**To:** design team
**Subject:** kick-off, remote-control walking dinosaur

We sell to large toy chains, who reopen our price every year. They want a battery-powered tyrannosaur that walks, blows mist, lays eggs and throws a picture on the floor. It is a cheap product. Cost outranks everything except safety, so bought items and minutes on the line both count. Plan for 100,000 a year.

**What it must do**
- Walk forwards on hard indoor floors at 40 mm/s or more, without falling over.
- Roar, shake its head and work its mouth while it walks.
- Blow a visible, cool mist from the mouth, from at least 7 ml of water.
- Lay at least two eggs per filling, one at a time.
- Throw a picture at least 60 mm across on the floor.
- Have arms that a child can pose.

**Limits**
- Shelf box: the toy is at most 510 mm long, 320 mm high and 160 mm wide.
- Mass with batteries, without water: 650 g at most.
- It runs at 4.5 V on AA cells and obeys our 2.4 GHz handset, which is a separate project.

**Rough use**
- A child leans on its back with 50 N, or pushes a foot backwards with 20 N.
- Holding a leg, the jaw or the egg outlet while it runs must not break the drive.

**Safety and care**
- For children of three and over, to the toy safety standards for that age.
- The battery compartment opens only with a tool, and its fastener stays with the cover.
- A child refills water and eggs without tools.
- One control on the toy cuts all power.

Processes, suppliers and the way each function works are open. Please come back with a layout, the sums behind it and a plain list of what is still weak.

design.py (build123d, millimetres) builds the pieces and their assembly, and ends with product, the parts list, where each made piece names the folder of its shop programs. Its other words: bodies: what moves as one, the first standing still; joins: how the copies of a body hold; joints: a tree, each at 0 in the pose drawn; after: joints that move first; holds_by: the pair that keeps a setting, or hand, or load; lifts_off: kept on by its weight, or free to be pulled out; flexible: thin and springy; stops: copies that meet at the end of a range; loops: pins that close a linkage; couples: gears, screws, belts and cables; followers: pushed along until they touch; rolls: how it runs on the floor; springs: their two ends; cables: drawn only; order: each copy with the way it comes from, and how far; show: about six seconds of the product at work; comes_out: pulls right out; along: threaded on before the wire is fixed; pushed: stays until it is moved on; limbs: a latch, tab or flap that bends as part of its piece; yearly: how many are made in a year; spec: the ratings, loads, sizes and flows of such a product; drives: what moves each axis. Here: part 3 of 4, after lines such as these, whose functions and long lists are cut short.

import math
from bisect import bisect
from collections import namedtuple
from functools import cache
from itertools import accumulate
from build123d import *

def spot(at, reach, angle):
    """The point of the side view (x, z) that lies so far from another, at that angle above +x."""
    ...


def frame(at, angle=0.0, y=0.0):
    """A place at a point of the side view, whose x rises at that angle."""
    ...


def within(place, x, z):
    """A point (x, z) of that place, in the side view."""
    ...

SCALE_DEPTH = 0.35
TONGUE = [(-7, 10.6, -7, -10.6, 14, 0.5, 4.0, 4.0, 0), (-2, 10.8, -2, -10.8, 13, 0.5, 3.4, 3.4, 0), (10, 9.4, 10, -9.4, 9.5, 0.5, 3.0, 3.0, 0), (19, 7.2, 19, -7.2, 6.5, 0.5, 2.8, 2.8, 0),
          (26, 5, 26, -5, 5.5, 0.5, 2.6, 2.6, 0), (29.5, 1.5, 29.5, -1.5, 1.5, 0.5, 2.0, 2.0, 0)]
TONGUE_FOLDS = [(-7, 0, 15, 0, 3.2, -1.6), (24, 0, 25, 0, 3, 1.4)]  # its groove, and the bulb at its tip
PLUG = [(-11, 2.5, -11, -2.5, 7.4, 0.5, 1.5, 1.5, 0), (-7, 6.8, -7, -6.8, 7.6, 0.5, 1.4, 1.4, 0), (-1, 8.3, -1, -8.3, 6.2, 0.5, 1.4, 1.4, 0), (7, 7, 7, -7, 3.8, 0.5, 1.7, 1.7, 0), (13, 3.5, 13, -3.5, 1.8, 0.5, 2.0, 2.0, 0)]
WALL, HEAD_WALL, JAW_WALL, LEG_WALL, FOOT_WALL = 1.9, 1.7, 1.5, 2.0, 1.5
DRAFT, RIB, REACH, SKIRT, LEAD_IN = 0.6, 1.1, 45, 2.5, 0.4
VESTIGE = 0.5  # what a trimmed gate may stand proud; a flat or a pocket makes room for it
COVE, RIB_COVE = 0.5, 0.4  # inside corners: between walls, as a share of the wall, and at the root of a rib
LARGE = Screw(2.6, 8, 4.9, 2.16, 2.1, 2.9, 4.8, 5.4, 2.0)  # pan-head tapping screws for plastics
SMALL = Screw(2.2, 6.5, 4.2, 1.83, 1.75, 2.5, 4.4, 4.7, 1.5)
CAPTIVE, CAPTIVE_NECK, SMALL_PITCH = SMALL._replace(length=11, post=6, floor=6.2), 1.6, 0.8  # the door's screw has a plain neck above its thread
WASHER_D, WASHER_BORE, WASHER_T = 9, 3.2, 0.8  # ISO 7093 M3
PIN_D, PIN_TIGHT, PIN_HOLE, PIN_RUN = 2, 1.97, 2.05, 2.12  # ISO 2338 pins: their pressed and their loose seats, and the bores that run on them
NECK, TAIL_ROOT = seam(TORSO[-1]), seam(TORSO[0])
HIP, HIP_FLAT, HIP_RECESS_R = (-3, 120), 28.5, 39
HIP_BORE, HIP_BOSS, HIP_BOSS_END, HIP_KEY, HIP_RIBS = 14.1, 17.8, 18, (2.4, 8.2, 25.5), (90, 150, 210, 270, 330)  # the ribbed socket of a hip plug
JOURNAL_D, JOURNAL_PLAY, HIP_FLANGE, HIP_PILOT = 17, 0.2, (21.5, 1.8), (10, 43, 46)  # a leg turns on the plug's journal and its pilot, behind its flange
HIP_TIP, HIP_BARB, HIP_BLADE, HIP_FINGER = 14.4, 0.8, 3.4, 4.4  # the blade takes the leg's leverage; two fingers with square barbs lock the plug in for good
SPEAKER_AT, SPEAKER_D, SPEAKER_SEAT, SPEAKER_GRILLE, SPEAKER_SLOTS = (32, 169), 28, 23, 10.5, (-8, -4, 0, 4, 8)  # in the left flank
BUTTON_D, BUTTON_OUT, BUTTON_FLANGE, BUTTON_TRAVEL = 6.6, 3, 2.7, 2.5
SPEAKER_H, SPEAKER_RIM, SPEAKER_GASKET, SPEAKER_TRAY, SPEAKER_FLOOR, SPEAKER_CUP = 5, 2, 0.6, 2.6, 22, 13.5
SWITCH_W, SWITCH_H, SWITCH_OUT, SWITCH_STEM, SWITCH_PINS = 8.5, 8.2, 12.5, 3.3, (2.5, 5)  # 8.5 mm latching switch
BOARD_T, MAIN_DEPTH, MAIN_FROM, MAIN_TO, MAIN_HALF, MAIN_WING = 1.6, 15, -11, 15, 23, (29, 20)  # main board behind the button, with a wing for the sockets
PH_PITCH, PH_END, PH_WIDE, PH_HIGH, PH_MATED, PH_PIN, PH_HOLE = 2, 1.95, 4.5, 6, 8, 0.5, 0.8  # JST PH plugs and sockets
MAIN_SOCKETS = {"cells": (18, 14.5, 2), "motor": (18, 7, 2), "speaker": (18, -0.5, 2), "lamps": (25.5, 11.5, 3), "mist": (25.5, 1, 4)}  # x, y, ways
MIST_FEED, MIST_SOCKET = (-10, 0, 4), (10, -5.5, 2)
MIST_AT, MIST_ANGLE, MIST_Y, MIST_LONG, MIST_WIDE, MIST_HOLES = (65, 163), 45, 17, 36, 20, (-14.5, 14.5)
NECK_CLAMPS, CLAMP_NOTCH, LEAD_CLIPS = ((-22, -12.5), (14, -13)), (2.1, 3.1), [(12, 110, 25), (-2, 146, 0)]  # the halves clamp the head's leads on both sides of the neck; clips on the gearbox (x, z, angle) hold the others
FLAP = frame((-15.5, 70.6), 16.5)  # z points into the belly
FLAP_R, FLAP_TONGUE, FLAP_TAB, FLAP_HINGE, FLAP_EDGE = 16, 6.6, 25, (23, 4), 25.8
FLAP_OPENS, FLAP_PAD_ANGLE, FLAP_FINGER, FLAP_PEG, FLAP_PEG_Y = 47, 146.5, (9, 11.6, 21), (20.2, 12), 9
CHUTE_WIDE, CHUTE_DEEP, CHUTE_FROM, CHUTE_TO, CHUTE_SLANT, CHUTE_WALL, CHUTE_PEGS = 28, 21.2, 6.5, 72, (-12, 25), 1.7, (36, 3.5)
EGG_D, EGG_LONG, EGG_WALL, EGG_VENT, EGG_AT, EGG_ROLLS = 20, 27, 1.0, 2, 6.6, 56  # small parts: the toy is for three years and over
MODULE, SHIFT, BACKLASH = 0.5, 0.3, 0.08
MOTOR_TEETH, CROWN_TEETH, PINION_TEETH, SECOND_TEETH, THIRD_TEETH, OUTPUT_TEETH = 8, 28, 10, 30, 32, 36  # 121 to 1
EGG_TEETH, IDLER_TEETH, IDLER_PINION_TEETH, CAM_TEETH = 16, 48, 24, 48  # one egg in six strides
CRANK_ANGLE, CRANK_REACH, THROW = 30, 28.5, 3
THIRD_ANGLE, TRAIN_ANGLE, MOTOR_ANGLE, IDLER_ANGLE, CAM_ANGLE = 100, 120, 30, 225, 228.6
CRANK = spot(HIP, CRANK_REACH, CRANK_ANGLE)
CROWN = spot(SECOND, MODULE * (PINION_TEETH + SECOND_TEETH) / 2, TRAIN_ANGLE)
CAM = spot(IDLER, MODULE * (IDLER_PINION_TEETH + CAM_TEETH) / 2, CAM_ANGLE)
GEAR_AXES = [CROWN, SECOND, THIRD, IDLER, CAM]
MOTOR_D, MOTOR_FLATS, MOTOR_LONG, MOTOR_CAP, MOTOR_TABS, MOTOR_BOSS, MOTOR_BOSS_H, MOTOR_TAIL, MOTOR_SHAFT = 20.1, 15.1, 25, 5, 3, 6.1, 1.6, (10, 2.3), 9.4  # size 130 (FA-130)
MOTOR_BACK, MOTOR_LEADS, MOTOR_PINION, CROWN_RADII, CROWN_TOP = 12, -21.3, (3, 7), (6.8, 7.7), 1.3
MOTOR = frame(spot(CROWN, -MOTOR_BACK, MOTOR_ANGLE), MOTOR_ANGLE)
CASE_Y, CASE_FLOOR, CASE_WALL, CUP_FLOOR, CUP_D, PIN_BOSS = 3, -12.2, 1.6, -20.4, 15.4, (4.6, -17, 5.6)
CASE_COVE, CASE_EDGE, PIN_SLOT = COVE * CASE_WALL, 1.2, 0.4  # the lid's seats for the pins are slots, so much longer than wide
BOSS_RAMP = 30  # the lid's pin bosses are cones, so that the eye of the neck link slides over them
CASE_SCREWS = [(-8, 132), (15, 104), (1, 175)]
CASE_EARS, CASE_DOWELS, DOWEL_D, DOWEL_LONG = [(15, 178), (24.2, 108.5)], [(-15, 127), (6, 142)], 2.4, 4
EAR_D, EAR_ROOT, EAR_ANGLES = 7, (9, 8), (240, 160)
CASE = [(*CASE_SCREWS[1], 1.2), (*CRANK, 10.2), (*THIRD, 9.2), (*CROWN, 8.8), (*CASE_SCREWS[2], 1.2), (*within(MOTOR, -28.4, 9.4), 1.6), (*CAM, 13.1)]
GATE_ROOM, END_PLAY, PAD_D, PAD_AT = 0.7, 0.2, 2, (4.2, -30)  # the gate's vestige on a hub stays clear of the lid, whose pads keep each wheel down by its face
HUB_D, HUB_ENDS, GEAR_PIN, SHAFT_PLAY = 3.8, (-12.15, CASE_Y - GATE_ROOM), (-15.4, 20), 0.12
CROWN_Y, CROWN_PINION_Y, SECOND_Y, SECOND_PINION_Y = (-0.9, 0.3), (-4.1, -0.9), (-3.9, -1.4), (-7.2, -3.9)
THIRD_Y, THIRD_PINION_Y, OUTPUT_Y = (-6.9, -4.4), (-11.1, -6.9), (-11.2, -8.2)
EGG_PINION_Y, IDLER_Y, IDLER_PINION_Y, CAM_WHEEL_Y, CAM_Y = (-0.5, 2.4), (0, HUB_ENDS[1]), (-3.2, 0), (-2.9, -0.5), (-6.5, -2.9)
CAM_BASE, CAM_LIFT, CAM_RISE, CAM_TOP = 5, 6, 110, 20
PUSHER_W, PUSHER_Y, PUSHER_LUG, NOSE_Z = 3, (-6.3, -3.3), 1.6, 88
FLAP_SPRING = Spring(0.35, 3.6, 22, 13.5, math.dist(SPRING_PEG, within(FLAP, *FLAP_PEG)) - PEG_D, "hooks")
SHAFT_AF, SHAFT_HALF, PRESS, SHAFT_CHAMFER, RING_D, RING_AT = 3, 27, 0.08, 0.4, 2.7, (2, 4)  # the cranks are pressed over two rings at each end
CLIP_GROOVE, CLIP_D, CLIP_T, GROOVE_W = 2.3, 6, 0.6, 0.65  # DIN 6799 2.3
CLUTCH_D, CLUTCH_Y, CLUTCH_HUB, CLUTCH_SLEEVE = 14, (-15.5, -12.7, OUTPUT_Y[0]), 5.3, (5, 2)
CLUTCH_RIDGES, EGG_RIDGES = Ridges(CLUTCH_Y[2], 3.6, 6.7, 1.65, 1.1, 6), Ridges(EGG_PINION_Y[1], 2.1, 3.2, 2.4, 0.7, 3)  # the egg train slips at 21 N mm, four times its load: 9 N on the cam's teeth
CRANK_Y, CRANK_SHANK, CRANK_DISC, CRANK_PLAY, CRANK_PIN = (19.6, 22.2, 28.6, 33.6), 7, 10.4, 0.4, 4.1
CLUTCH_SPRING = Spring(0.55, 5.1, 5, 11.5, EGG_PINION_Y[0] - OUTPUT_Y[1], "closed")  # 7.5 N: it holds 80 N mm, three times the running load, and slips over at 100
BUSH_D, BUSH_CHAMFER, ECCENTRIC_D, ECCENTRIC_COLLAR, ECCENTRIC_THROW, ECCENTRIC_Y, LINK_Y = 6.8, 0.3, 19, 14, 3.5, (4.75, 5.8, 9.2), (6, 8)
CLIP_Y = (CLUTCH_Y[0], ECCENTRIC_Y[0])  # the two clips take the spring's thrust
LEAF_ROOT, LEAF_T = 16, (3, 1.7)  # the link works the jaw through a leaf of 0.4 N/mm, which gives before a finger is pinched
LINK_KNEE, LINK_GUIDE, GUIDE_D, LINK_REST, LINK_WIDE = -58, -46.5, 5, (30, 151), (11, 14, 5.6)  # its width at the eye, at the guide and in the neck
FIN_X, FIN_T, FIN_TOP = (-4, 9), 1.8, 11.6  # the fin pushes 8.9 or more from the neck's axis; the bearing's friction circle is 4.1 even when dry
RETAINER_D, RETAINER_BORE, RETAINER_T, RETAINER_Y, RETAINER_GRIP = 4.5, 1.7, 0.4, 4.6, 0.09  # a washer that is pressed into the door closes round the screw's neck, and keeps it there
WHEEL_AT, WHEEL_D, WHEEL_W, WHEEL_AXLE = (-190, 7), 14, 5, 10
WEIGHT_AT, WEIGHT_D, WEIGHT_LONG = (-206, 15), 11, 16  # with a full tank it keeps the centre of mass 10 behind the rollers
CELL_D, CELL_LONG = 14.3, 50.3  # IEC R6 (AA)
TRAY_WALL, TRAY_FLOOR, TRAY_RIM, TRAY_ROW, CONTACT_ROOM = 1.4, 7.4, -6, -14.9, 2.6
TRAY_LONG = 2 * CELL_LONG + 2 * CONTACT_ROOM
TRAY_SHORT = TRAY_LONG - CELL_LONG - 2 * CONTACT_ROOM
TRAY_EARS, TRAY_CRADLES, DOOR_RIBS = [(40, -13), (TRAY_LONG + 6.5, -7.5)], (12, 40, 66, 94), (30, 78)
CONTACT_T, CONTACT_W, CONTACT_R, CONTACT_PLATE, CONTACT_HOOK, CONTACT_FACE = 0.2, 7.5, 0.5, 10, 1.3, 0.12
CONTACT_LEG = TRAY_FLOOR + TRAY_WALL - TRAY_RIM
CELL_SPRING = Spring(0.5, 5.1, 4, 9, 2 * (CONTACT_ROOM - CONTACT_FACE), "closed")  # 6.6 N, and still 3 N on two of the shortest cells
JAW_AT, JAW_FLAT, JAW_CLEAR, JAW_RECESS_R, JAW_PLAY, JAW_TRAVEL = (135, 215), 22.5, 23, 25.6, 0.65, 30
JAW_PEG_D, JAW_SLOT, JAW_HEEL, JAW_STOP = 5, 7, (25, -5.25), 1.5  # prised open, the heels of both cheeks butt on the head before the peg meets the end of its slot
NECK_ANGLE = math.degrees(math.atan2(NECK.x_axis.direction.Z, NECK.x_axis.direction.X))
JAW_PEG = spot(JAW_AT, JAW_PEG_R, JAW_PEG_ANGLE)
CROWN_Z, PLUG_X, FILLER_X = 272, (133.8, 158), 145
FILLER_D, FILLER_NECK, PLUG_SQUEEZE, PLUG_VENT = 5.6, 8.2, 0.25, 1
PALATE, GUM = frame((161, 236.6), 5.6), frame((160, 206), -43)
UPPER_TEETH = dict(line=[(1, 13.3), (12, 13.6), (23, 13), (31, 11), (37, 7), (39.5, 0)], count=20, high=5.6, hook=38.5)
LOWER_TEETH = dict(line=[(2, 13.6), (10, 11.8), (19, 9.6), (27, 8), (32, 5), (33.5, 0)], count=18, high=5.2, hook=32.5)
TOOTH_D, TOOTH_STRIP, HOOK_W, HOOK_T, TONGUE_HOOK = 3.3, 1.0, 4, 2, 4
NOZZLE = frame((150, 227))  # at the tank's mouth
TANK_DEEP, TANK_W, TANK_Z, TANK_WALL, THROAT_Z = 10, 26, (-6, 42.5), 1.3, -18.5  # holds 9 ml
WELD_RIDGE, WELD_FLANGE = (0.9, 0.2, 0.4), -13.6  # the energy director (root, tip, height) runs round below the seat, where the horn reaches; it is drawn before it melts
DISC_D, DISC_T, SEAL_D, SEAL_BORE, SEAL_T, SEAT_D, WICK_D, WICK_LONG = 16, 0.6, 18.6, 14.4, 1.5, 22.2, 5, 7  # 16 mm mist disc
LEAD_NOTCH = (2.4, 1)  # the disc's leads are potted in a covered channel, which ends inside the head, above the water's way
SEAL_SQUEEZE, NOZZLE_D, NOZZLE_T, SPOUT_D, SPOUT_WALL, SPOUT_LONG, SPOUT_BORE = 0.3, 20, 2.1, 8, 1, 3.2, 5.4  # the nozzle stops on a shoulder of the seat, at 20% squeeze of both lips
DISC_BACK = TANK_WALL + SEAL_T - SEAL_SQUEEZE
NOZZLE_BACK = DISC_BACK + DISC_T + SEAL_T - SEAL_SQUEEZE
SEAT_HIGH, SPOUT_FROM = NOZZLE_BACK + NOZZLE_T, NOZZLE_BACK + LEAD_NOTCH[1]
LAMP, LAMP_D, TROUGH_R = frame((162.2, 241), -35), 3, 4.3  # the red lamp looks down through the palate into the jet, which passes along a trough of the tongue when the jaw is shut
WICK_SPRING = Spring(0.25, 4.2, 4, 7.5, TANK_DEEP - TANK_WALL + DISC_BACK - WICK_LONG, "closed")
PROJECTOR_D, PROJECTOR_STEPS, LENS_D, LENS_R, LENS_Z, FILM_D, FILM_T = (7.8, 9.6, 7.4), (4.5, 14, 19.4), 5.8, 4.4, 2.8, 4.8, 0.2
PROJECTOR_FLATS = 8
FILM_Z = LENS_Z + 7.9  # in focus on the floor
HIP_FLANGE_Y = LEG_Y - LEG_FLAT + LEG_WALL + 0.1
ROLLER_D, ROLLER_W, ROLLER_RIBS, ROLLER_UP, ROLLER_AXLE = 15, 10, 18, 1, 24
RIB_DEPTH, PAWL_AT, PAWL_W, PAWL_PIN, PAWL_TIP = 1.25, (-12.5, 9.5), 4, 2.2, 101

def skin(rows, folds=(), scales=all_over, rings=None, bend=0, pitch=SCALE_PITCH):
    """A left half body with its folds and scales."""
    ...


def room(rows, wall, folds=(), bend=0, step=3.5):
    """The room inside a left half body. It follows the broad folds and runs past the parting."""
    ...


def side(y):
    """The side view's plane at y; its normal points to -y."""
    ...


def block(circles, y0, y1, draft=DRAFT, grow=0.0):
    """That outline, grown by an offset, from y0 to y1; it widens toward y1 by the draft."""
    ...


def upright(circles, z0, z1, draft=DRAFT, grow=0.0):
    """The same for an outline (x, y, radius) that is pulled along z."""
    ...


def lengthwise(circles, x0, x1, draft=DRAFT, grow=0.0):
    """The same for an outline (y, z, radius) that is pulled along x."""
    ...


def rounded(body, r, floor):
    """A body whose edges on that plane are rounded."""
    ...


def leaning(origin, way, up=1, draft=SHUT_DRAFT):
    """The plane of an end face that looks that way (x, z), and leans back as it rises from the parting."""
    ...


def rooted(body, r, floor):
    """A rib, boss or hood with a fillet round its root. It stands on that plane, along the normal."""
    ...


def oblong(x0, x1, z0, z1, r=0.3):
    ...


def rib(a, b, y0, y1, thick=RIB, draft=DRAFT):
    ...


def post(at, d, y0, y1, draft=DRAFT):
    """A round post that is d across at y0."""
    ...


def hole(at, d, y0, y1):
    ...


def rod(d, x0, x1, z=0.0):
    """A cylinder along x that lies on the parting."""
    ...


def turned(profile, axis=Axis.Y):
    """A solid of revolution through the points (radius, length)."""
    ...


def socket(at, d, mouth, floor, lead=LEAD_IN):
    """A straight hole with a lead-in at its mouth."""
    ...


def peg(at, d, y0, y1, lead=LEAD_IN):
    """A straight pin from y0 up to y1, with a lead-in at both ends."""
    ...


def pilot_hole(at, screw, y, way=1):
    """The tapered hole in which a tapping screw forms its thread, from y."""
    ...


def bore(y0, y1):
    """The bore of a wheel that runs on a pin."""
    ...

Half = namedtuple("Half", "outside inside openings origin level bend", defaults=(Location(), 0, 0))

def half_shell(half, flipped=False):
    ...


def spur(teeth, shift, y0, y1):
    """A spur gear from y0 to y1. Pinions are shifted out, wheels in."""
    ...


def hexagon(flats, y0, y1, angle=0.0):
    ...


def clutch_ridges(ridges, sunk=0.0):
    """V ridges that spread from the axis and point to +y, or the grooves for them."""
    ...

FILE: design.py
def make_output_gear():
    """It is loose on the sleeve of the clutch disc, on which its spring presses it. When a leg is held it rides up over the ridges."""
    d, long = CLUTCH_SLEEVE
    with BuildPart() as wheel:
        add(spur(OUTPUT_TEETH, -SHIFT, *OUTPUT_Y))
        add([hole((0, 0), d + 0.1, OUTPUT_Y[0] - 1, OUTPUT_Y[0] + long + 0.1), hole((0, 0), SHAFT_AF + 0.8, OUTPUT_Y[0], 1), *clutch_ridges(CLUTCH_RIDGES, 0.1)], mode=Mode.SUBTRACT)
    return wheel.part


def make_clutch_disc():
    with BuildPart() as disc:
        add([hole((0, 0), CLUTCH_D, *CLUTCH_Y[1:]), hole((0, 0), CLUTCH_HUB, *CLUTCH_Y[:2]), peg((0, 0), CLUTCH_SLEEVE[0], CLUTCH_Y[1], CLUTCH_Y[2] + CLUTCH_SLEEVE[1], 0.2), *clutch_ridges(CLUTCH_RIDGES)])
        add(hexagon(SHAFT_AF - PRESS, CLUTCH_Y[0] - 1, 0), mode=Mode.SUBTRACT)
    return disc.part


def make_egg_pinion():
    """It is loose on the shaft, and the clutch's spring presses its ridges into the bush. When the flap is held shut it slips."""
    with BuildPart() as pinion:
        add([spur(EGG_TEETH, SHIFT, *EGG_PINION_Y), *clutch_ridges(EGG_RIDGES)])
        add(socket((0, 0), SHAFT_AF / math.sqrt(0.75) + 0.1, EGG_PINION_Y[0], EGG_PINION_Y[1] + 1, 0.2), mode=Mode.SUBTRACT)
    return pinion.part


def make_shaft_bush():
    """The left journal of the crankshaft, with the grooves that drive the egg pinion."""
    with BuildPart() as bush:
        add(hole((0, 0), BUSH_D, EGG_PINION_Y[1], CLIP_Y[1]))
        chamfer(bush.edges().group_by(Axis.Y)[-1], BUSH_CHAMFER)
        add([hexagon(SHAFT_AF - PRESS, 0, CLIP_Y[1] + 1), *clutch_ridges(EGG_RIDGES._replace(inner=1, outer=BUSH_D), 0.1)], mode=Mode.SUBTRACT)
    return bush.part


def shaft_grooves(sign):
    """The grooves at one end of the crankshaft: the distance of each from that end, and its diameter."""
    return [(at, RING_D) for at in RING_AT] + [(SHAFT_HALF - abs(CLIP_Y[sign > 0]) - CLIP_T, CLIP_GROOVE)]


def make_crankshaft():
    with BuildPart() as shaft:
        add(hexagon(SHAFT_AF, -SHAFT_HALF, SHAFT_HALF, 90))
        for sign in (-1, 1):
            r, y = SHAFT_AF / 2 - SHAFT_CHAMFER, lambda at: sign * (SHAFT_HALF - at)
            add(turned([(r, y(0)), (r + 1, y(0)), (r + 1, y(1))]), mode=Mode.SUBTRACT)
            add([turned([(d / 2, y(at)), (2, y(at)), (2, y(at + GROOVE_W)), (d / 2, y(at + GROOVE_W))]) for at, d in shaft_grooves(sign)], mode=Mode.SUBTRACT)
    return shaft.part


def make_crank():
    inner, step, face, end = CRANK_Y
    with BuildPart() as crank:
        add([hole((0, 0), CRANK_SHANK, inner, step), post((0, 0), CRANK_DISC, step, face)])
        chamfer(crank.edges().group_by(Axis.Y)[-1], 0.15)
        add(post((THROW, 0), CRANK_PIN - 0.1, end, face))
        chamfer(crank.edges().group_by(Axis.Y)[-1], LEAD_IN)
        add([hexagon(SHAFT_AF - PRESS, inner - 1, SHAFT_HALF), turned([(0, inner), (2.1, inner), (1.3, inner + 0.8), (0, inner + 0.8)])], mode=Mode.SUBTRACT)
    return crank.part


def tapered(circles, draft=-DRAFT):
    """An outline (x, y, radius) that is drafted both ways from z = 0."""
    upper, lower = (upright(circles, 0, way * 12, draft) for way in (-1, 1))
    return upper.fuse(lower)

def make_hip_plug():
    """A leg's axle. The leg is closed over its flange, and pushes its split shank into the torso."""
    (flange, thick), (pilot, start, end), (key, reach, key_end) = HIP_FLANGE, HIP_PILOT, HIP_KEY
    r, catch, shoulder, back = HIP_BORE / 2 - 0.07, HIP_BOSS_END - 0.2, HIP_FLAT + 0.05, HIP_FLANGE_Y
    between = lambda body, y0, y1: body.intersect(tapered(oblong(-12, 12, y0, y1))).solids()[0]
    nose = turned([(0, HIP_TIP - 1), (r - 1.5, HIP_TIP - 1), (r, catch - 0.6), (r, catch + 1), (0, catch + 1)])
    barbs = [between(Pos(way * HIP_BARB, 0, 0) * nose, HIP_TIP, catch).intersect(tapered(oblong(*sorted((way * HIP_BLADE, way * 12)), 0, end))).solids()[0] for way in (-1, 1)]
    web = turned([(0, back + 1), (flange / 2 - 1, back + 1), (pilot / 2 - 0.5, start + 1), (0, start + 1)])
    with BuildPart() as plug:
        add([between(turned([(0, HIP_TIP - 1), (r - 1.5, HIP_TIP - 1), (r, catch - 0.6), (r + 0.11, shoulder + 1), (0, shoulder + 1)]), HIP_TIP, end), *barbs])
        add([between(hole((0, 0), d, 0, end + 1), y0, y1) for d, y0, y1 in ((JOURNAL_D, shoulder, back + 1), (flange, back, back + thick))])
        add([between(peg((0, 0), pilot, start - 2, end + 0.1), start, end), upright([(0, key_end + 0.5, 0.5), (key / 2 - 0.5, shoulder - 1.4, 0.5), (key / 2 - 0.5, shoulder + 0.5, 0.5), (0.5 - key / 2, shoulder + 0.5, 0.5), (0.5 - key / 2, shoulder - 1.4, 0.5)], reach, 6)])
        add([web.intersect(tapered(oblong(-1.4, 1.4, 0, end + 5))).solids()[0], web.intersect(block(oblong(-12, 12, -1, 1), 0, end, 0)).solids()[0]])
        add([tapered(oblong(*sorted((way * HIP_BLADE / 2, way * HIP_FINGER)), 0, back - 0.4, 1), DRAFT) for way in (-1, 1)], mode=Mode.SUBTRACT)
    return plug.part


def make_neck_eccentric():
    """It is pressed on the shaft as far as the clip. Its cone finds the eye of the neck link."""
    collar, inner, outer = ECCENTRIC_Y
    with BuildPart() as eccentric:
        add([hole((0, 0), ECCENTRIC_COLLAR, collar, inner), hole((ECCENTRIC_THROW, 0), ECCENTRIC_D, inner, outer)])
        chamfer(eccentric.edges().group_by(Axis.Y)[-1], outer - LINK_Y[1])
        add([hole((0, 0), CLIP_D + 0.8, collar - 1, collar + CLIP_T), hole((2 * ECCENTRIC_THROW, 0), 6, inner + 1.5, outer + 1)], mode=Mode.SUBTRACT)
        add(hexagon(SHAFT_AF - PRESS, 0, outer + 1, -NECK_ANGLE), mode=Mode.SUBTRACT)
    return eccentric.part


def local(place, at):
    """A point of the side view, as that place has it."""
    return within(place.inverse(), *at)


def make_neck_link():
    """Its eye circles with the eccentric and its slot slides on the torso's post: its sway rocks the head, its stroke works the jaw. x runs along the neck."""
    crank, pin, stroke = local(NECK, CRANK), local(NECK, JAW_PEG), 2 * ECCENTRIC_THROW
    eye, knee, bend, fork = (crank[0] + ECCENTRIC_THROW, crank[1]), (LINK_KNEE, 0), (FIN_X[1] + 10, 0), JAW_PEG_D / 2 + 0.15
    (y0, y1), (root, tip), (arm, wide, slim) = LINK_Y, LEAF_T, LINK_WIDE
    beam = [(*knee, wide / 2), (LINK_GUIDE + stroke, 0, wide / 2), (-8, 0, slim / 2)]
    leaf = [(*bend, 1.3), (pin[0] - root / 2 - 1.2, LEAF_ROOT, -1.2), (pin[0], pin[1] + 8.4, tip / 2), (pin[0] - root / 2 - 1.2, LEAF_ROOT + 0.1, root + 1.2)]
    with BuildPart() as link:
        add([hole(eye, ECCENTRIC_D + 5.6, y0, y1), block([(*eye, arm / 2), (*knee, wide / 2 - 0.2)], y0, y1, 0), *(block(pair, y0, y1, 0) for pair in zip(beam, beam[1:]))])
        add([rib((-9, 0), bend, y0, y1, slim, 0), block(leaf, y0, y1, 0), block(oblong(pin[0] - fork - 2, pin[0] + fork + 2, pin[1] - 6.2, pin[1] + 9.4, 0.8), y0, y1, 0)])
        add(rib(*((x, 0) for x in FIN_X), FIN_TOP, y1, FIN_T))
        add([hole(eye, ECCENTRIC_D + 0.25, 0, 10), rib((LINK_GUIDE - 0.5, 0), (LINK_GUIDE + stroke + 0.5, 0), 0, 10, GUIDE_D + 0.2, 0), rib((pin[0], pin[1] + 4.8), (pin[0], pin[1] - 9), 0, 10, 2 * fork, 0)], mode=Mode.SUBTRACT)
    return link.part


def pusher_ends():
    """The heights of its two round ends: one on the cam, one on the flap's pad."""
    hinge, slope = within(FLAP, *FLAP_HINGE), math.radians(180 - FLAP_PAD_ANGLE + FLAP.orientation.Y)
    return CAM[1] - CAM_BASE - PUSHER_W / 2, hinge[1] + (hinge[0] - CAM[0]) * math.tan(slope) + PUSHER_W / 2 / math.cos(slope)


def make_pusher():
    top, bottom = pusher_ends()
    with BuildPart() as pusher:
        add(rib((0, 0), (0, top - bottom - 0.04), *PUSHER_Y, PUSHER_W, 0))
        add(hole((0, top - bottom + 0.5), PUSHER_LUG, PUSHER_Y[0] - 1.5, PUSHER_Y[0]))  # it keeps the pusher in the gearbox
    return pusher.part


# ---------------------------------------------------------------- gearbox
def motor_room(x0, x1, play=0.05):
    """The motor's section, from x0 to x1 along its shaft."""
    flats = block(oblong(x0 - 1, x1 + 1, -12, 12), -MOTOR_FLATS / 2 - play, MOTOR_FLATS / 2 + play, 0)
    return MOTOR * Pos(0, CASE_Y, 0) * rod(MOTOR_D + 2 * play, x0, x1).intersect(flats).solids()[0]


def along_motor(d, x0, x1):
    return MOTOR * Pos(0, CASE_Y, 0) * rod(d, x0, x1)


def nose(reach, z0, z1):
    return oblong(CAM[0] - reach, CAM[0] + reach, z0, z1, 0.2)


def lead_clips(y):
    """Pairs of pins on the case's floor, between which two leads are pressed."""
    return [post(spot((x, z), way * 2.2, angle + 90), 2, y - 4, y) for x, z, angle in LEAD_CLIPS for way in (-1, 1)]


def gearbox_half():
    floor, top = CASE_FLOOR - CASE_WALL, CASE_Y + 1
    with BuildPart() as box:
        add(rounded(block(CASE, floor, CASE_Y, grow=CASE_WALL), CASE_EDGE, side(floor)))
        cup = rounded(post(CRANK, CUP_D + 2 * CASE_WALL, CUP_FLOOR - CASE_WALL, floor), CASE_COVE + CASE_WALL, side(CUP_FLOOR - CASE_WALL))
        add(rooted(cup, CASE_COVE, side(floor)))
        add([post(at, PIN_BOSS[0], PIN_BOSS[1], floor) for at in GEAR_AXES] + lead_clips(floor))
        add(block(nose(PUSHER_W / 2 + 1.5, NOSE_Z, CAM[1] - 13), PUSHER_Y[0] - CASE_WALL, CASE_Y).split(leaning((0, CASE_Y, NOSE_Z), (0, -1), -1), Keep.BOTTOM))

    with BuildPart() as space:
        add(rounded(block(CASE, CASE_FLOOR, top), CASE_COVE, side(CASE_FLOOR)))
        add([rounded(post(CRANK, CUP_D, CUP_FLOOR, CASE_FLOOR + 1), CASE_COVE, side(CUP_FLOOR)), hole(CRANK, CRANK_SHANK + SHAFT_PLAY, CUP_FLOOR - 3, CUP_FLOOR + 1)])
        add([post(at, SMALL.post + 0.4, CASE_Y, CASE_FLOOR - 1).cut(pilot_hole(at, SMALL, CASE_Y, -1)) for at in CASE_SCREWS], mode=Mode.SUBTRACT)
        add([post(at, DOWEL_D + 2.4, CASE_Y, CASE_FLOOR - 1).cut(post(at, DOWEL_D + 0.14, CASE_Y, CASE_FLOOR + 1, -DRAFT), post(at, DOWEL_D, CASE_Y - 0.5, CASE_Y + 0.1, 45)) for at in CASE_DOWELS], mode=Mode.SUBTRACT)
        add(post(spot(CROWN, 1 - CROWN_RADII[1], MOTOR_ANGLE), 2.6, CROWN_Y[0] - 0.05, CASE_FLOOR - 1), mode=Mode.SUBTRACT)  # a greased pad under the mesh keeps the crown's teeth up in the pinion
        cradle = [MOTOR * rib((x, -MOTOR_D / 2 - 1), (x, MOTOR_D / 2 + 6), CASE_Y, CASE_FLOOR) for x in (-5, -17)]
        ends = [MOTOR * rib((x, -half), (x, half), y, CASE_FLOOR) for x, half, y in ((RIB / 2 + 0.15, 4.6, CASE_Y), (-MOTOR_LONG - RIB / 2 - 0.15, 5.6, CASE_Y - 1.5))]
        walls = [rooted(wall, RIB_COVE, side(CASE_FLOOR).reverse()) for wall in cradle + ends]
        add([wall.cut(motor_room(-MOTOR_LONG, 0), along_motor(MOTOR_BOSS + 0.1, -1, 2), along_motor(MOTOR_TAIL[0] + 0.2, -MOTOR_LONG - 2, 1 - MOTOR_LONG)) for wall in walls], mode=Mode.SUBTRACT)
        add([socket(at, PIN_TIGHT, CASE_FLOOR, GEAR_PIN[0], 0.2) for at in GEAR_AXES])
        add([block(nose(PUSHER_W / 2 + 0.1, NOSE_Z - 2, CAM[1] - 11), PUSHER_Y[0] - 0.1, top), MOTOR * block(oblong(MOTOR_LEADS - 2.6, MOTOR_LEADS + 2.6, -3.3, 3.3, 0.5), floor - 1, CASE_FLOOR + 1)])  # the motor's plug passes through the floor
    return Half(box.part, None, [space.part])


def make_gearbox_case():
    return half_shell(gearbox_half())


def pin_seat(at):
    """A pin's seat in the lid. The slot points at the middle dowel, about which case and lid shrink."""
    x, z = CASE_DOWELS[1]
    ends = [spot(at, way * PIN_SLOT / 2, math.degrees(math.atan2(z - at[1], x - at[0]))) for way in (-1, 1)]
    return [rib(*ends, CASE_Y, sum(GEAR_PIN) + 0.1, PIN_HOLE, 0), rib(*ends, CASE_Y + 0.3, CASE_Y - 0.2, PIN_HOLE, 45)]


def make_gearbox_lid():
    top, crest = CASE_Y + CASE_WALL, CASE_Y + MOTOR_FLATS / 2 + CASE_WALL
    with BuildPart() as lid:
        add(block(CASE, CASE_Y, top, 0, CASE_WALL + 0.2))
        for at, angle in zip(CASE_EARS, EAR_ANGLES):  # the ears flare to their roots, and are ribbed
            add([block([(*at, EAR_D / 2), (*spot(at, EAR_ROOT[0], angle), EAR_ROOT[1])], CASE_Y, top, 0), rib(spot(at, EAR_D / 2 - 0.3, angle), spot(at, EAR_ROOT[0], angle), top + 1.2, top)])
        add(block(nose(PUSHER_W / 2 + 1.6, NOSE_Z, CAM[1] - 13), CASE_Y, top, 0))
        add(block(nose(PUSHER_W / 2 - 0.05, NOSE_Z + 0.2, CAM[1] - 13), PUSHER_Y[1] + 0.1, CASE_Y))  # closes the pusher's channel
        add([post(at, PIN_BOSS[0], PIN_BOSS[2], top, 90 - BOSS_RAMP) for at in GEAR_AXES] + [peg(at, DOWEL_D, CASE_Y - DOWEL_LONG, top - 0.2, 0.6) for at in CASE_DOWELS])
        add([post(spot(at, *PAD_AT), PAD_D, wheel[1] + END_PLAY, CASE_Y) for at, wheel in zip(GEAR_AXES, (CROWN_Y, SECOND_Y, THIRD_Y, IDLER_Y, CAM_WHEEL_Y))])
        add([hole(at, EAR_D, top, top + 1.6).cut(socket(at, SMALL.post + 0.2, top + 1.6, top)) for at in CASE_EARS])  # the cups that find the torso's posts
        hood = block(oblong(-MOTOR_LONG - MOTOR_TABS - CASE_WALL - 0.2, CASE_WALL, -MOTOR_D / 2 - CASE_WALL, MOTOR_D / 2 + CASE_WALL, CASE_COVE + CASE_WALL + 0.1), crest, top)
        add(MOTOR * rooted(rounded(hood, CASE_COVE + CASE_WALL, side(crest)), CASE_COVE, side(top).reverse()))
        add(MOTOR * block(oblong(0, MOTOR_SHAFT + 1.6, -MOTOR_BOSS / 2 - 1.3, MOTOR_BOSS / 2 + 1.3, 1.5), CASE_Y + MOTOR_BOSS / 2 + 1.3, top))
        ceiling = crest - CASE_WALL + 0.05
        add(MOTOR * rounded(block(oblong(-MOTOR_LONG - MOTOR_TABS - 0.2, 0.05, -MOTOR_D / 2 - 0.05, MOTOR_D / 2 + 0.05, CASE_COVE + 0.1), ceiling, CASE_Y - 1), CASE_COVE, side(ceiling)), mode=Mode.SUBTRACT)
        add([along_motor(MOTOR_BOSS + 0.1, -1, MOTOR_PINION[1] + 0.8), along_motor(PIN_D + 0.8, 0, MOTOR_SHAFT + 0.4)], mode=Mode.SUBTRACT)
        add([cut for at in GEAR_AXES for cut in pin_seat(at)], mode=Mode.SUBTRACT)
        add([hole(at, SMALL.clear, CASE_Y - 1, top + 1) for at in CASE_SCREWS + CASE_EARS] + [socket(CRANK, BUSH_D + SHAFT_PLAY, CASE_Y, top + 1, 0.3)], mode=Mode.SUBTRACT)
    return lid.part


# ---------------------------------------------------------------- eggs
def chute_tube(grow, draft, past=0.0):
    """It tapers both ways from the plane of its pegs."""
    section, middle = oblong(-CHUTE_WIDE / 2, CHUTE_WIDE / 2, -CHUTE_DEEP / 2, CHUTE_DEEP / 2, 6), CHUTE_PEGS[0]
    return [lengthwise(section, middle, end, draft, grow) for end in (-past, CHUTE_TO + 8 + past)]


def make_egg_chute():
    with BuildPart() as chute:
        add(chute_tube(CHUTE_WALL, -DRAFT))
        add([peg((CHUTE_PEGS[0], way * CHUTE_PEGS[1]), 2.6, -CHUTE_WIDE / 2 - 6, CHUTE_WIDE / 2 + 6) for way in (-1, 1)])
        add(chute_tube(0, DRAFT, 1), mode=Mode.SUBTRACT)
        for x, slant, keep in zip((CHUTE_FROM, CHUTE_TO), CHUTE_SLANT, (Keep.TOP, Keep.BOTTOM)):
            split(bisect_by=Plane(frame((x, 0), slant) * Rot(0, 90, 0)), keep=keep)
        add(lengthwise(oblong(-1.7, 1.7, -CHUTE_DEEP / 2 - 4, -CHUTE_DEEP / 2 + 1), FLAP_FINGER[2] - 3, 0), mode=Mode.SUBTRACT)  # the way of the flap's finger
    return chute.part


def ovoid(less=0.0):
    """An egg along z: two half ellipses that meet at its girth."""
    r, blunt = EGG_D / 2 - less, EGG_LONG * 0.45
    with BuildPart() as egg:
        with BuildSketch(Plane.XZ):
            with BuildLine():
                arcs = [EllipticalCenterArc((0, 0), r, long - less, start_angle=start, arc_size=90) for long, start in ((blunt, -90), (EGG_LONG - blunt, 0))]
                Line(arcs[0] @ 0, arcs[1] @ 1)
            make_face()
        revolve(axis=Axis.Z)
    return Pos(0, 0, blunt - EGG_LONG / 2) * egg.part


def make_egg():
    with BuildPart() as egg:
        add(ovoid())
        add(ovoid(EGG_WALL), mode=Mode.SUBTRACT)
        with Locations((0, 0, -EGG_LONG / 2)):  # where the blow pin stood
            Cylinder(EGG_VENT / 2, 4, mode=Mode.SUBTRACT)
    return egg.part


# ---------------------------------------------------------------- switch, boards and cells
def make_button():
    """z points into the chest. Its flange keeps it on the switch's stem."""
    back = MAIN_DEPTH - SWITCH_OUT
    with BuildPart() as button:
        add(turned([(0, -BUTTON_OUT), (BUTTON_D / 2 - 0.06, -BUTTON_OUT), (BUTTON_D / 2, BUTTON_FLANGE), (BUTTON_D / 2 + 1.3, BUTTON_FLANGE), (BUTTON_D / 2 + 1.3, BUTTON_FLANGE + 1.4), (0, BUTTON_FLANGE + 1.4)], Axis.Z))
        fillet(button.edges().group_by(Axis.Z)[0], 2.4)
        with Locations((0, 0, back)):
            Box(SWITCH_STEM - PRESS, SWITCH_STEM - PRESS, 4, align=(Align.CENTER, Align.CENTER, Align.MIN), mode=Mode.SUBTRACT)
            Cone(1.15, 1.2, back + BUTTON_OUT - 1.8, align=(Align.CENTER, Align.CENTER, Align.MAX), mode=Mode.SUBTRACT)
    return button.part


def pads(x, y, ways):
    return [(x, y + (k - (ways - 1) / 2) * PH_PITCH) for k in range(ways)]


def main_outline():
    x, y = MAIN_WING
    half = [(MAIN_FROM, MAIN_HALF), (MAIN_TO, MAIN_HALF), (MAIN_TO, y), (x, y)]
    return [(x, -y) for x, y in half] + half[::-1]


def make_main_board():
    with BuildPart() as board:
        with BuildSketch():
            Polygon(*main_outline(), align=None)
            with GridLocations(*SWITCH_PINS, 3, 2):
                Circle(0.45, mode=Mode.SUBTRACT)
            with Locations(*(at for row in MAIN_SOCKETS.values() for at in pads(*row))):
                Circle(PH_HOLE / 2, mode=Mode.SUBTRACT)
        extrude(amount=BOARD_T)
    return board.part


def make_mist_board():
    with BuildPart() as board:
        with BuildSketch():
            Rectangle(MIST_LONG, MIST_WIDE)
            with Locations(*[(x, 0) for x in MIST_HOLES]):
                Circle(SMALL.clear / 2, mode=Mode.SUBTRACT)
            with Locations(*pads(*MIST_SOCKET)):
                Circle(PH_HOLE / 2, mode=Mode.SUBTRACT)
        extrude(amount=BOARD_T)
    return board.part


def tray_outline():
    half, r = CELL_D / 2 + 0.2, COVE * TRAY_WALL + 0.1
    return [(r, -half + r, r), (TRAY_SHORT - 2, -half - 2, -2), (TRAY_SHORT + r, TRAY_ROW - half + r, r), (TRAY_LONG - r, TRAY_ROW - half + r, r), (TRAY_LONG - r, half - r, r), (r, half - r, r)]


def tray_ears(y0, y1, draft=0):
    return [rib(at, to, y0, y1, 5.6, draft) for at, to in zip(TRAY_EARS, ((TRAY_EARS[0][0], -CELL_D / 2), (TRAY_LONG, TRAY_EARS[1][1])))]


def make_battery_tray():
    """Two cells lie in line, the third below the front one."""
    with BuildPart() as tray:
        add(block(tray_outline(), TRAY_FLOOR + TRAY_WALL, TRAY_RIM, grow=TRAY_WALL - 0.02))
        add(tray_ears(-TRAY_WALL, 0))
        ribs = [rooted(rib((x, 9), (x, -9 + TRAY_ROW * (x > TRAY_SHORT)), 1, TRAY_FLOOR), RIB_COVE, side(TRAY_FLOOR)) for x in TRAY_CRADLES]
        cradles = [wall.cut(*[rod(CELL_D + 0.25, x - 2, x + 2, z) for z in (0, TRAY_ROW)]) for wall, x in zip(ribs, TRAY_CRADLES)]
        add(rounded(block(tray_outline(), TRAY_FLOOR, TRAY_RIM - 1), COVE * TRAY_WALL, side(TRAY_FLOOR)).cut(*cradles), mode=Mode.SUBTRACT)
        add([hole(at, SMALL.clear, -2, 1) for at in TRAY_EARS], mode=Mode.SUBTRACT)
    return tray.part


def make_cell_contact():
    """A clip over the tray's end wall, whose top edge is the origin. Its plate faces the cell, and its outer leg, which takes the wire, hooks under the floor."""
    middle = CONTACT_R + CONTACT_T / 2
    left, right = -TRAY_WALL - CONTACT_T / 2, CONTACT_T / 2
    with BuildPart() as contact:
        with BuildSketch(Plane.XY.offset(-CONTACT_W / 2)):
            with BuildLine():
                FilletPolyline((left + CONTACT_HOOK, CONTACT_LEG + middle), (left, CONTACT_LEG + middle), (left, -middle), (right, -middle), (right, CONTACT_PLATE), radius=middle)
                offset(amount=CONTACT_T / 2, side=Side.BOTH, kind=Kind.INTERSECTION)
            make_face()
        extrude(amount=CONTACT_W)
    return contact.part


def make_tail_weight():
    with BuildPart() as weight:
        Cylinder(WEIGHT_D / 2, WEIGHT_LONG)
    return weight.part


# ---------------------------------------------------------------- mouth, mist and projector
def tooth_row(line, count, high, hook, wall):
    """Teeth point to +z from a horseshoe, whose hook lies between the halves."""
    path = Edge.make_spline([(x, -y, 0) for x, y in line] + [(x, y, 0) for x, y in line[-2::-1]])
    beside = lambda t, away: path.position_at(t) + path.tangent_at(t).cross(Vector(0, 0, 1)) * away
    outer, inner = (Edge.make_spline([beside(k / 24, way * (TOOTH_D / 2 + 0.1)) for k in range(25)]) for way in (1, -1))
    with BuildPart() as row:
        add(Solid.extrude(Face(Wire([outer, inner, Edge.make_line(outer @ 0, inner @ 0), Edge.make_line(outer @ 1, inner @ 1)])), (0, 0, TOOTH_STRIP)))
        for k in range(count):
            t = (k + 0.5) / count
            size = high * (0.7 + 0.3 * math.sin(math.pi * t))
            flank = Edge.make_three_point_arc((TOOTH_D / 2 - 0.05, 0, TOOTH_STRIP), (TOOTH_D * 0.39, 0, TOOTH_STRIP + size * 0.5), (0.4, 0, TOOTH_STRIP + size))
            ends = [flank @ 1, (0, 0, TOOTH_STRIP + size), (0, 0, TOOTH_STRIP), flank @ 0]
            add(Pos(path.position_at(t)) * Solid.revolve(Face(Wire([flank, *(Edge.make_line(a, b) for a, b in zip(ends, ends[1:]))])), 360, Axis.Z))
        with BuildSketch(Plane.XZ), Locations((hook, 0)):
            Polygon((HOOK_T / 2, 0.5), (-HOOK_T / 2, 0.5), (-HOOK_T / 2, -wall - 0.05), (-HOOK_T * 1.4, -wall - 0.05), (-HOOK_T * 1.4, -wall - 1.2), (HOOK_T / 2, -wall - 1.2), align=None)
        extrude(amount=HOOK_W / 2, both=True)
    return row.part


def make_upper_teeth():
    return tooth_row(**UPPER_TEETH, wall=HEAD_WALL)


def make_lower_teeth():
    return tooth_row(**LOWER_TEETH, wall=JAW_WALL)


def facing_tongue():
    """The nozzle's place in the tongue's coordinates, when the jaw is shut."""
    return (swung(JAW_AT, JAW_TRAVEL) * GUM * FLAT).inverse() * NOZZLE


def trough(grow=0.0):
    return facing_tongue() * lengthwise([(0, 0, TROUGH_R), (3, 14, TROUGH_R), (-3, 14, TROUGH_R)], -5, 40, 0, grow)


def tongue_half():
    hook = block(oblong(TONGUE_HOOK - HOOK_T / 2, TONGUE_HOOK + HOOK_T / 2, -HOOK_W / 2, HOOK_W / 2), -JAW_WALL - 0.4, 0, 0)
    with BuildPart() as space:
        add(room([(TONGUE[0][0] - 4, TONGUE[0][1], TONGUE[0][0] - 4, *TONGUE[0][3:]), *TONGUE], 1.4, TONGUE_FOLDS, step=2))
        add(trough(1.4), mode=Mode.SUBTRACT)
        add(block(oblong(TONGUE_HOOK - HOOK_T / 2, TONGUE_HOOK + HOOK_T / 2, -HOOK_W / 2, HOOK_W / 2), -JAW_WALL - 1.5, 15), mode=Mode.SUBTRACT)
        add(block(oblong(TONGUE_HOOK - 0.6, TONGUE_HOOK + 0.6, -12, 12), 0, 15), mode=Mode.SUBTRACT)  # the rib that is glued to the jaw
        add(Solid.make_cylinder(JAW_CLEAR + 1, 30, Plane((*local(GUM, JAW_AT), -15))))  # clears the head
        add(facing_tongue() * lengthwise(oblong(-15, 15, -15, 15), -10, SEAT_HIGH + 0.6, 0))  # clears the nozzle
    return Half(skin(TONGUE, TONGUE_FOLDS, None, pitch=2.5).split(leaning((TONGUE[0][0] + 0.05, 0, 0), (-1, 0)), Keep.BOTTOM).cut(trough()).fuse(hook), None, [space.part])


def make_tongue():
    return half_shell(tongue_half())


def make_filler_plug():
    """Its stem is squeezed in the tank's neck, and its bead lies under it. Air follows the water through a pinhole."""
    deep, r = CROWN_Z - NOZZLE.position.Z - TANK_Z[1] + TANK_WALL, FILLER_D / 2 + PLUG_SQUEEZE
    with BuildPart() as plug:
        add(skin(PLUG, scales=lambda x, y, z: SCALE_DEPTH / 2, pitch=2.4))
        add(turned([(0, 0), (r, 0), (r, -deep), (r + 0.2, -deep - 0.3), (r + 0.2, -deep - 0.6), (r - 0.6, -deep - 2), (0, -deep - 2)]))
        add([post((0, 0), 2.4, 3.5, -deep - 3, 1), hole((0, 0), PLUG_VENT, 3, 9)], mode=Mode.SUBTRACT)
    return plug.part


def tank_outline(low=TANK_Z[0]):
    return oblong(-TANK_W / 2 + 0.1, TANK_W / 2 - 0.1, low, TANK_Z[1], 3)


def tank_room():
    return rounded(lengthwise(tank_outline(), TANK_WALL - TANK_DEEP, 1, grow=-TANK_WALL), COVE * TANK_WALL, Plane.YZ.offset(TANK_WALL - TANK_DEEP))


def weld_ridge():
    root, tip, high = WELD_RIDGE
    slope, middle = math.degrees(math.atan2((root - tip) / 2, high)), 0.1 - TANK_WALL / 2
    return lengthwise(tank_outline(WELD_FLANGE), 0, -high, slope, middle + tip / 2).cut(lengthwise(tank_outline(WELD_FLANGE), -high, 0, slope, middle - root / 2))


def make_water_tank():
    with BuildPart() as tank:
        rim_x = -WELD_RIDGE[2]
        add([lengthwise(tank_outline(), -TANK_DEEP, rim_x), lengthwise(tank_outline(WELD_FLANGE), rim_x - TANK_WALL, rim_x, 0, 0.11), weld_ridge()])
        add(tank_room(), mode=Mode.SUBTRACT)
        add(rod(WICK_SPRING.outer - 1, TANK_WALL - TANK_DEEP, TANK_WALL - TANK_DEEP + 2))  # seats the wick's spring
        with Locations((FILLER_X - NOZZLE.position.X, 0, CROWN_Z - NOZZLE.position.Z)):  # the neck stands up to the crown, so that no water runs into the head
            Cylinder(FILLER_NECK / 2, CROWN_Z - NOZZLE.position.Z - TANK_Z[1] + 0.5, align=(Align.CENTER, Align.CENTER, Align.MAX))
            Cylinder(FILLER_D / 2, 10, mode=Mode.SUBTRACT)
    return tank.part


def lead_notch(inner):
    """The channel of the disc's leads, from that radius upward."""
    wide, deep = LEAD_NOTCH
    return lengthwise(oblong(-wide / 2, wide / 2, inner, SEAT_D), NOZZLE_BACK, NOZZLE_BACK + deep, 0)


def make_tank_lid():
    """It carries the seat of the mist disc and the guide of the wick, and closes the throat."""
    with BuildPart() as lid:
        add(lengthwise(tank_outline(THROAT_Z), 0, TANK_WALL, 0, 0.12))
        inside = rounded(lengthwise(tank_outline(), 0, -2, 0, -TANK_WALL - 1.2), RIB_COVE, Plane.YZ)
        add(lengthwise(tank_outline(), 0, -1.2, 0, -TANK_WALL).cut(inside))  # locates it in the tank for welding
        seat = [(SEAT_D / 2 + 0.15, TANK_WALL), (SEAT_D / 2 + 0.05, SEAT_HIGH), (NOZZLE_D / 2 + 0.1, SEAT_HIGH), (NOZZLE_D / 2 + 0.06, NOZZLE_BACK), (SEAL_D / 2 + 0.05, NOZZLE_BACK), (SEAL_D / 2, TANK_WALL)]
        add([turned(seat, Axis.X), rod(WICK_D + 3.6, -2.6, 0)])
        fillet(lid.edges().filter_by(GeomType.CIRCLE).sort_by(SortBy.RADIUS)[-1], COVE * TANK_WALL)
        add(Rot(0, 0, -90) * socket((0, 0), WICK_D + 0.1, TANK_WALL, -3), mode=Mode.SUBTRACT)
        add(lengthwise(oblong(-LEAD_NOTCH[0] / 2, LEAD_NOTCH[0] / 2, 0, SEAT_D), NOZZLE_BACK, SEAT_HIGH + 1, 0), mode=Mode.SUBTRACT)
    return lid.part


def make_disc_seal():
    """A grommet that holds the disc by its rim alone, between two soft lips; seat and nozzle squeeze the beads on them."""
    inner, outer, rim, bead = SEAL_BORE / 2, SEAL_D / 2, DISC_D / 2, SEAL_SQUEEZE
    half = [(outer, 0), (rim + 0.5, 0), (rim + 0.1, -bead), (rim - 0.3, -bead), (inner, 0), (inner, SEAL_T - bead), (rim, SEAL_T - bead)]
    with BuildPart() as seal:
        add(turned(half + [(r, NOZZLE_BACK - TANK_WALL - x) for r, x in half[::-1]], Axis.X))
    return seal.part

def make_mist_nozzle():
    """It bears on the seal and on the seat's shoulder, and stands clear of the disc. Its tube and its tab shut the piezo ring and the leads off from the mouth."""
    tube, back, wide = SPOUT_BORE / 2 + 1, DISC_BACK + DISC_T + 0.3, LEAD_NOTCH[0] - 0.1
    with BuildPart() as nozzle:
        add(turned([(SPOUT_BORE / 2, back), (tube, back), (tube, NOZZLE_BACK), (NOZZLE_D / 2, NOZZLE_BACK), (NOZZLE_D / 2, SEAT_HIGH), (SPOUT_BORE / 2, SEAT_HIGH)], Axis.X))
        add(lengthwise(oblong(-wide / 2, wide / 2, SPOUT_D, SEAT_D / 2), SPOUT_FROM, SEAT_HIGH, 0))
        add([lead_notch(SPOUT_D / 2 + 1), rod(SPOUT_D + 0.1, SPOUT_FROM, SEAT_HIGH + 1)], mode=Mode.SUBTRACT)
        split(bisect_by=side(NOZZLE_D / 2 - VESTIGE))  # the gate's flat
    return nozzle.part


def make_spout_ring():
    with BuildPart() as ring:
        with BuildSketch():
            Circle(SPOUT_D / 2)
            Circle(SPOUT_D / 2 - SPOUT_WALL, mode=Mode.SUBTRACT)
        extrude(amount=SPOUT_LONG)
    return ring.part


def make_projector_tube():
    """From below: lens, film, lamp."""
    (low, wide, high), (first, second, top) = (d / 2 for d in PROJECTOR_D), PROJECTOR_STEPS
    outside = [(low - 0.05, 0), (low, first), (wide - 0.1, first), (wide, second), (high, second), (high - 0.06, top)]
    inside = [(2.6, top), (2.52, FILM_Z), (FILM_D / 2 - 0.6, FILM_Z), (LENS_D / 2 - 0.7, LENS_Z), (LENS_D / 2 + 0.02, LENS_Z), (LENS_D / 2 + 0.02, 0)]
    with BuildPart() as tube:
        add(turned(outside + inside, Axis.Z))
        add([upright(oblong(-wide, wide, *sorted((way * (PROJECTOR_FLATS / 2 + 0.05), way * (wide + 1)))), second + 0.1, first - 0.1) for way in (-1, 1)], mode=Mode.SUBTRACT)
    return tube.part


def make_projector_lens():
    """Plano-convex, 9 mm focal length; its flat is z = 0."""
    sag, edge = LENS_R - math.sqrt(LENS_R ** 2 - (LENS_D / 2) ** 2), 1.2
    with BuildPart() as lens:
        with BuildSketch(Plane.XZ):
            with BuildLine():
                Polyline((0, -edge - sag), (0, 0), (LENS_D / 2, 0), (LENS_D / 2, -edge))
                RadiusArc((LENS_D / 2, -edge), (0, -edge - sag), LENS_R)
            make_face()
        revolve(axis=Axis.Z)
        split(bisect_by=Plane.YZ.offset(LENS_D / 2 - VESTIGE), keep=Keep.BOTTOM)  # the gate's flat
    return lens.part


def make_picture_film():
    with BuildPart() as film:
        Cylinder(FILM_D / 2, FILM_T, align=(Align.CENTER, Align.CENTER, Align.MIN))
    return film.part


# ---------------------------------------------------------------- wheels
def roller_outline(z, less=0.0):
    """Each rib has a ramp that lifts the pawl going forward, and a steep back that it blocks."""
    tip, step = ROLLER_D / 2 - less, 360 / ROLLER_RIBS
    rib_shape = [(tip - RIB_DEPTH, -0.05 - less / 2), (tip - RIB_DEPTH, 0.22), (tip, 0.68), (tip, 0.95 - less / 2)]
    return Wire.make_polygon([(*spot((0, 0), r, PAWL_TIP + (k + part) * step - 2), z) for k in range(ROLLER_RIBS) for r, part in rib_shape])


def make_roller():
    half = ROLLER_W / 2
    with BuildPart() as roller:
        add(Solid.make_loft([roller_outline(-half, 0.07), roller_outline(0), roller_outline(half, 0.07)], ruled=True))
        add([turned([(2.4, way * 0.9), (4.9, way * 0.9), (5, way * (half + 1)), (2.3, way * (half + 1))], Axis.Z) for way in (-1, 1)], mode=Mode.SUBTRACT)
        add(Rot(90, 0, 0) * bore(-half - 1, half + 1), mode=Mode.SUBTRACT)
    return roller.part


def make_pawl():
    """Its weight lays its tip between the roller's ribs."""
    x, y = spot((-PAWL_AT[0], ROLLER_UP - PAWL_AT[1]), ROLLER_D / 2 - RIB_DEPTH + 0.05, PAWL_TIP)
    with BuildPart() as pawl:
        with BuildSketch():
            Circle(PAWL_PIN / 2 + 0.9)
            Polygon((0, -1), (x - 4, 0), (x - 1.6, y + 1.1), (x - 0.3, y), (x, y), (x - 0.2, y + 2.6), (x - 4, 1.9), (0, 1.6), align=None)
        extrude(amount=PAWL_W / 2, both=True)
        Cylinder(PAWL_PIN / 2, PAWL_W + 4.4)
    return pawl.part


def make_tail_wheel():
    r, half = WHEEL_D / 2, WHEEL_W / 2
    with BuildPart() as wheel:
        add(turned([(PIN_RUN / 2, -half), (2.3, -half), (2.4, -0.8), (r - 2, -0.8), (r - 1.9, -half), (r, -half), (r, half), (r - 1.9, half), (r - 2, 0.8), (2.4, 0.8), (2.3, half), (PIN_RUN / 2, half)]))
        fillet(wheel.edges().filter_by(GeomType.CIRCLE).group_by(SortBy.RADIUS)[-1], 1.3)
    return wheel.part


# ---------------------------------------------------------------- springs and bought parts, about z
def coil(spring):
    with BuildPart() as tube:
        with BuildSketch():
            Circle(spring.outer / 2)
            Circle(spring.outer / 2 - spring.wire, mode=Mode.SUBTRACT)
        extrude(amount=spring.fitted)
    return tube.part


def make_clutch_spring():
    return coil(CLUTCH_SPRING)


def make_flap_spring():
    return coil(FLAP_SPRING)


def make_cell_spring():
    return coil(CELL_SPRING)


def make_wick_spring():
    return coil(WICK_SPRING)


def tapping_screw(screw):
    r, head = screw.d / 2, screw.head / 2
    with BuildPart() as body:
        add(turned([(0, -screw.length), (r / 5, -screw.length), (r, 0.8 * screw.d - screw.length), (r, 0), (head, 0), (head, screw.high), (0, screw.high)], Axis.Z))
        fillet(body.edges().group_by(Axis.Z)[-1], screw.high / 2)
        with BuildSketch(Plane.XY.offset(screw.high)):
            Rectangle(screw.d, screw.d / 5)
            Rectangle(screw.d / 5, screw.d)
        extrude(amount=-0.6 * screw.high, mode=Mode.SUBTRACT)
    return body.part


def make_large_screw():
    return tapping_screw(LARGE)


def make_small_screw():
    return tapping_screw(SMALL)


def make_door_screw():
    with BuildPart() as screw:
        add(tapping_screw(CAPTIVE))
        add(turned([(CAPTIVE_NECK / 2, 0), (CAPTIVE.d, 0), (CAPTIVE.d, -CAPTIVE.floor), (CAPTIVE_NECK / 2, -CAPTIVE.floor)], Axis.Z), mode=Mode.SUBTRACT)
    return screw.part


def flat_washer(bore, d, thick):
    with BuildPart() as washer:
        add(turned([(bore / 2, 0), (d / 2, 0), (d / 2, thick), (bore / 2, thick)], Axis.Z))
    return washer.part


def make_washer():
    return flat_washer(WASHER_BORE, WASHER_D, WASHER_T)


def make_screw_retainer():
    return flat_washer(RETAINER_BORE, RETAINER_D, RETAINER_T)


def make_clip():
    with BuildPart() as clip:
        with BuildSketch():
            Circle(CLIP_D / 2)
            Circle(CLIP_GROOVE / 2, mode=Mode.SUBTRACT)
            Rectangle(CLIP_D, 0.84 * CLIP_GROOVE, align=(Align.MIN, Align.CENTER), mode=Mode.SUBTRACT)
        extrude(amount=CLIP_T)
    return clip.part


def dowel(length):
    with BuildPart() as pin:
        Cylinder(PIN_D / 2, length, align=(Align.CENTER, Align.CENTER, Align.MIN))
        chamfer(pin.edges().filter_by(GeomType.CIRCLE), 0.2)
    return pin.part


def make_gear_pin():
    return dowel(GEAR_PIN[1])


def make_roller_axle():
    return dowel(ROLLER_AXLE)


def make_wheel_axle():
    return dowel(WHEEL_AXLE)


def make_motor():
    top = Align.CENTER, Align.CENTER, Align.MAX
    with BuildPart() as motor:
        for less, z, long in ((0, 0, MOTOR_LONG - MOTOR_CAP), (1, MOTOR_CAP - MOTOR_LONG, MOTOR_CAP)):  # the can and its end cap
            with BuildSketch(Plane.XY.offset(z)):
                Circle((MOTOR_D - less) / 2)
                Rectangle(MOTOR_D + 1, MOTOR_FLATS - less, mode=Mode.INTERSECT)
            extrude(amount=-long)
        fillet(motor.faces().sort_by(Axis.Z)[-1].edges(), 0.9)
        Cylinder(MOTOR_BOSS / 2, MOTOR_BOSS_H, align=(Align.CENTER, Align.CENTER, Align.MIN))
        Cylinder(PIN_D / 2 + 0.02, 2 * MOTOR_BOSS_H + 2, mode=Mode.SUBTRACT)
        with Locations((0, 0, -MOTOR_LONG)):
            Cylinder(MOTOR_TAIL[0] / 2, MOTOR_TAIL[1], align=top)
            with GridLocations(MOTOR_D * 0.66, 1, 2, 1):
                Box(0.4, 2, MOTOR_TABS, align=top)
    return motor.part


def make_motor_shaft():
    with BuildPart() as shaft:
        with Locations((0, 0, MOTOR_SHAFT)):
            Cylinder(PIN_D / 2, MOTOR_SHAFT + MOTOR_BOSS_H + 0.9, align=(Align.CENTER, Align.CENTER, Align.MAX))
        chamfer(shaft.edges().group_by(Axis.Z)[-1], 0.2)
    return shaft.part


def make_motor_pinion():
    with BuildPart() as pinion:
        add(spur(MOTOR_TEETH, SHIFT, *MOTOR_PINION))
        add(hole((0, 0), PIN_D - 0.04, 0, MOTOR_SHAFT), mode=Mode.SUBTRACT)
    return pinion.part


def make_speaker_basket():
    rim, floor, z = SPEAKER_D / 2 - SPEAKER_RIM - 0.8, SPEAKER_FLOOR / 2, -SPEAKER_GASKET
    with BuildPart() as basket:
        add(turned([(0, -SPEAKER_TRAY), (floor, -SPEAKER_TRAY), (rim, z), (SPEAKER_D / 2, z), (SPEAKER_D / 2, z - 0.5), (rim + 0.5, z - 0.5), (floor + 0.4, -SPEAKER_TRAY - 0.5), (0, -SPEAKER_TRAY - 0.5)], Axis.Z))
        with PolarLocations((SPEAKER_CUP + SPEAKER_FLOOR) / 4, 6):
            Cylinder(1.1, 2 * SPEAKER_H, mode=Mode.SUBTRACT)
        with Locations((0, 0, -SPEAKER_H)):
            Cylinder(SPEAKER_CUP / 2, SPEAKER_H - SPEAKER_TRAY, align=(Align.CENTER, Align.CENTER, Align.MIN))
        fillet(basket.edges().group_by(Axis.Z)[0], 0.5)
    return basket.part


def make_speaker_cone():
    rim, coil_r, low = SPEAKER_D / 2 - SPEAKER_RIM - 0.02, SPEAKER_CUP * 0.36, 0.6 - SPEAKER_TRAY
    line = [(rim, -SPEAKER_GASKET), (rim - 2.8, -SPEAKER_GASKET), (coil_r, low), (coil_r / 2, low + 0.9), (0, low + 1.2)]
    with BuildPart() as cone:
        add(turned(line + [(r, z + 0.25) for r, z in line[::-1]], Axis.Z))
    return cone.part


def make_speaker_gasket():
    inner = SPEAKER_D / 2 - SPEAKER_RIM
    with BuildPart() as gasket:
        add(turned([(inner, 0), (SPEAKER_D / 2, 0), (SPEAKER_D / 2, -SPEAKER_GASKET), (inner, -SPEAKER_GASKET)], Axis.Z))
    return gasket.part


def make_speaker_terminals():
    top = Align.CENTER, Align.CENTER, Align.MAX
    with BuildPart() as terminals:
        with Locations((0, -(SPEAKER_FLOOR + SPEAKER_CUP) / 4, -SPEAKER_TRAY - 0.5)):
            Box(5.1, 3.6, 0.6, align=top)
            with GridLocations(2.7, 1, 2, 1):
                Cylinder(1.1, 0.8, align=top)
    return terminals.part


def make_switch():
    with BuildPart() as body:
        Box(SWITCH_W, SWITCH_W, SWITCH_H, align=(Align.CENTER, Align.CENTER, Align.MIN))
        chamfer(body.faces().sort_by(Axis.Z)[-1].edges(), 0.3)
        with Locations((0, 0, SWITCH_H)):
            Box(SWITCH_STEM + 0.2, SWITCH_STEM + 0.2, 3, mode=Mode.SUBTRACT)
        with Locations((0, 0, SWITCH_H - 0.7)):
            Box(SWITCH_STEM + 1.2, SWITCH_STEM + 1.2, BUTTON_TRAVEL + 1.1, align=(Align.CENTER, Align.CENTER, Align.MAX), mode=Mode.SUBTRACT)
        with GridLocations(*SWITCH_PINS, 3, 2):
            Box(0.6, 0.3, 3.5, align=(Align.CENTER, Align.CENTER, Align.MAX))
    return body.part


def make_switch_stem():
    with BuildPart() as stem:
        with Locations((0, 0, SWITCH_H - 1.75)):
            Box(SWITCH_STEM + 1, SWITCH_STEM + 1, 1, align=(Align.CENTER, Align.CENTER, Align.MIN))
            Box(SWITCH_STEM, SWITCH_STEM, SWITCH_OUT - SWITCH_H + 1.75, align=(Align.CENTER, Align.CENTER, Align.MIN))
        chamfer(stem.faces().sort_by(Axis.Z)[-1].edges(), 0.3)
    return stem.part


def ph_body(ways, less, z0, z1):
    half = (ways - 1) * PH_PITCH / 2 + PH_END - less
    return Solid.make_box(PH_WIDE - 2 * less, 2 * half, z1 - z0, Plane((less - PH_WIDE / 2, -half, z0)))
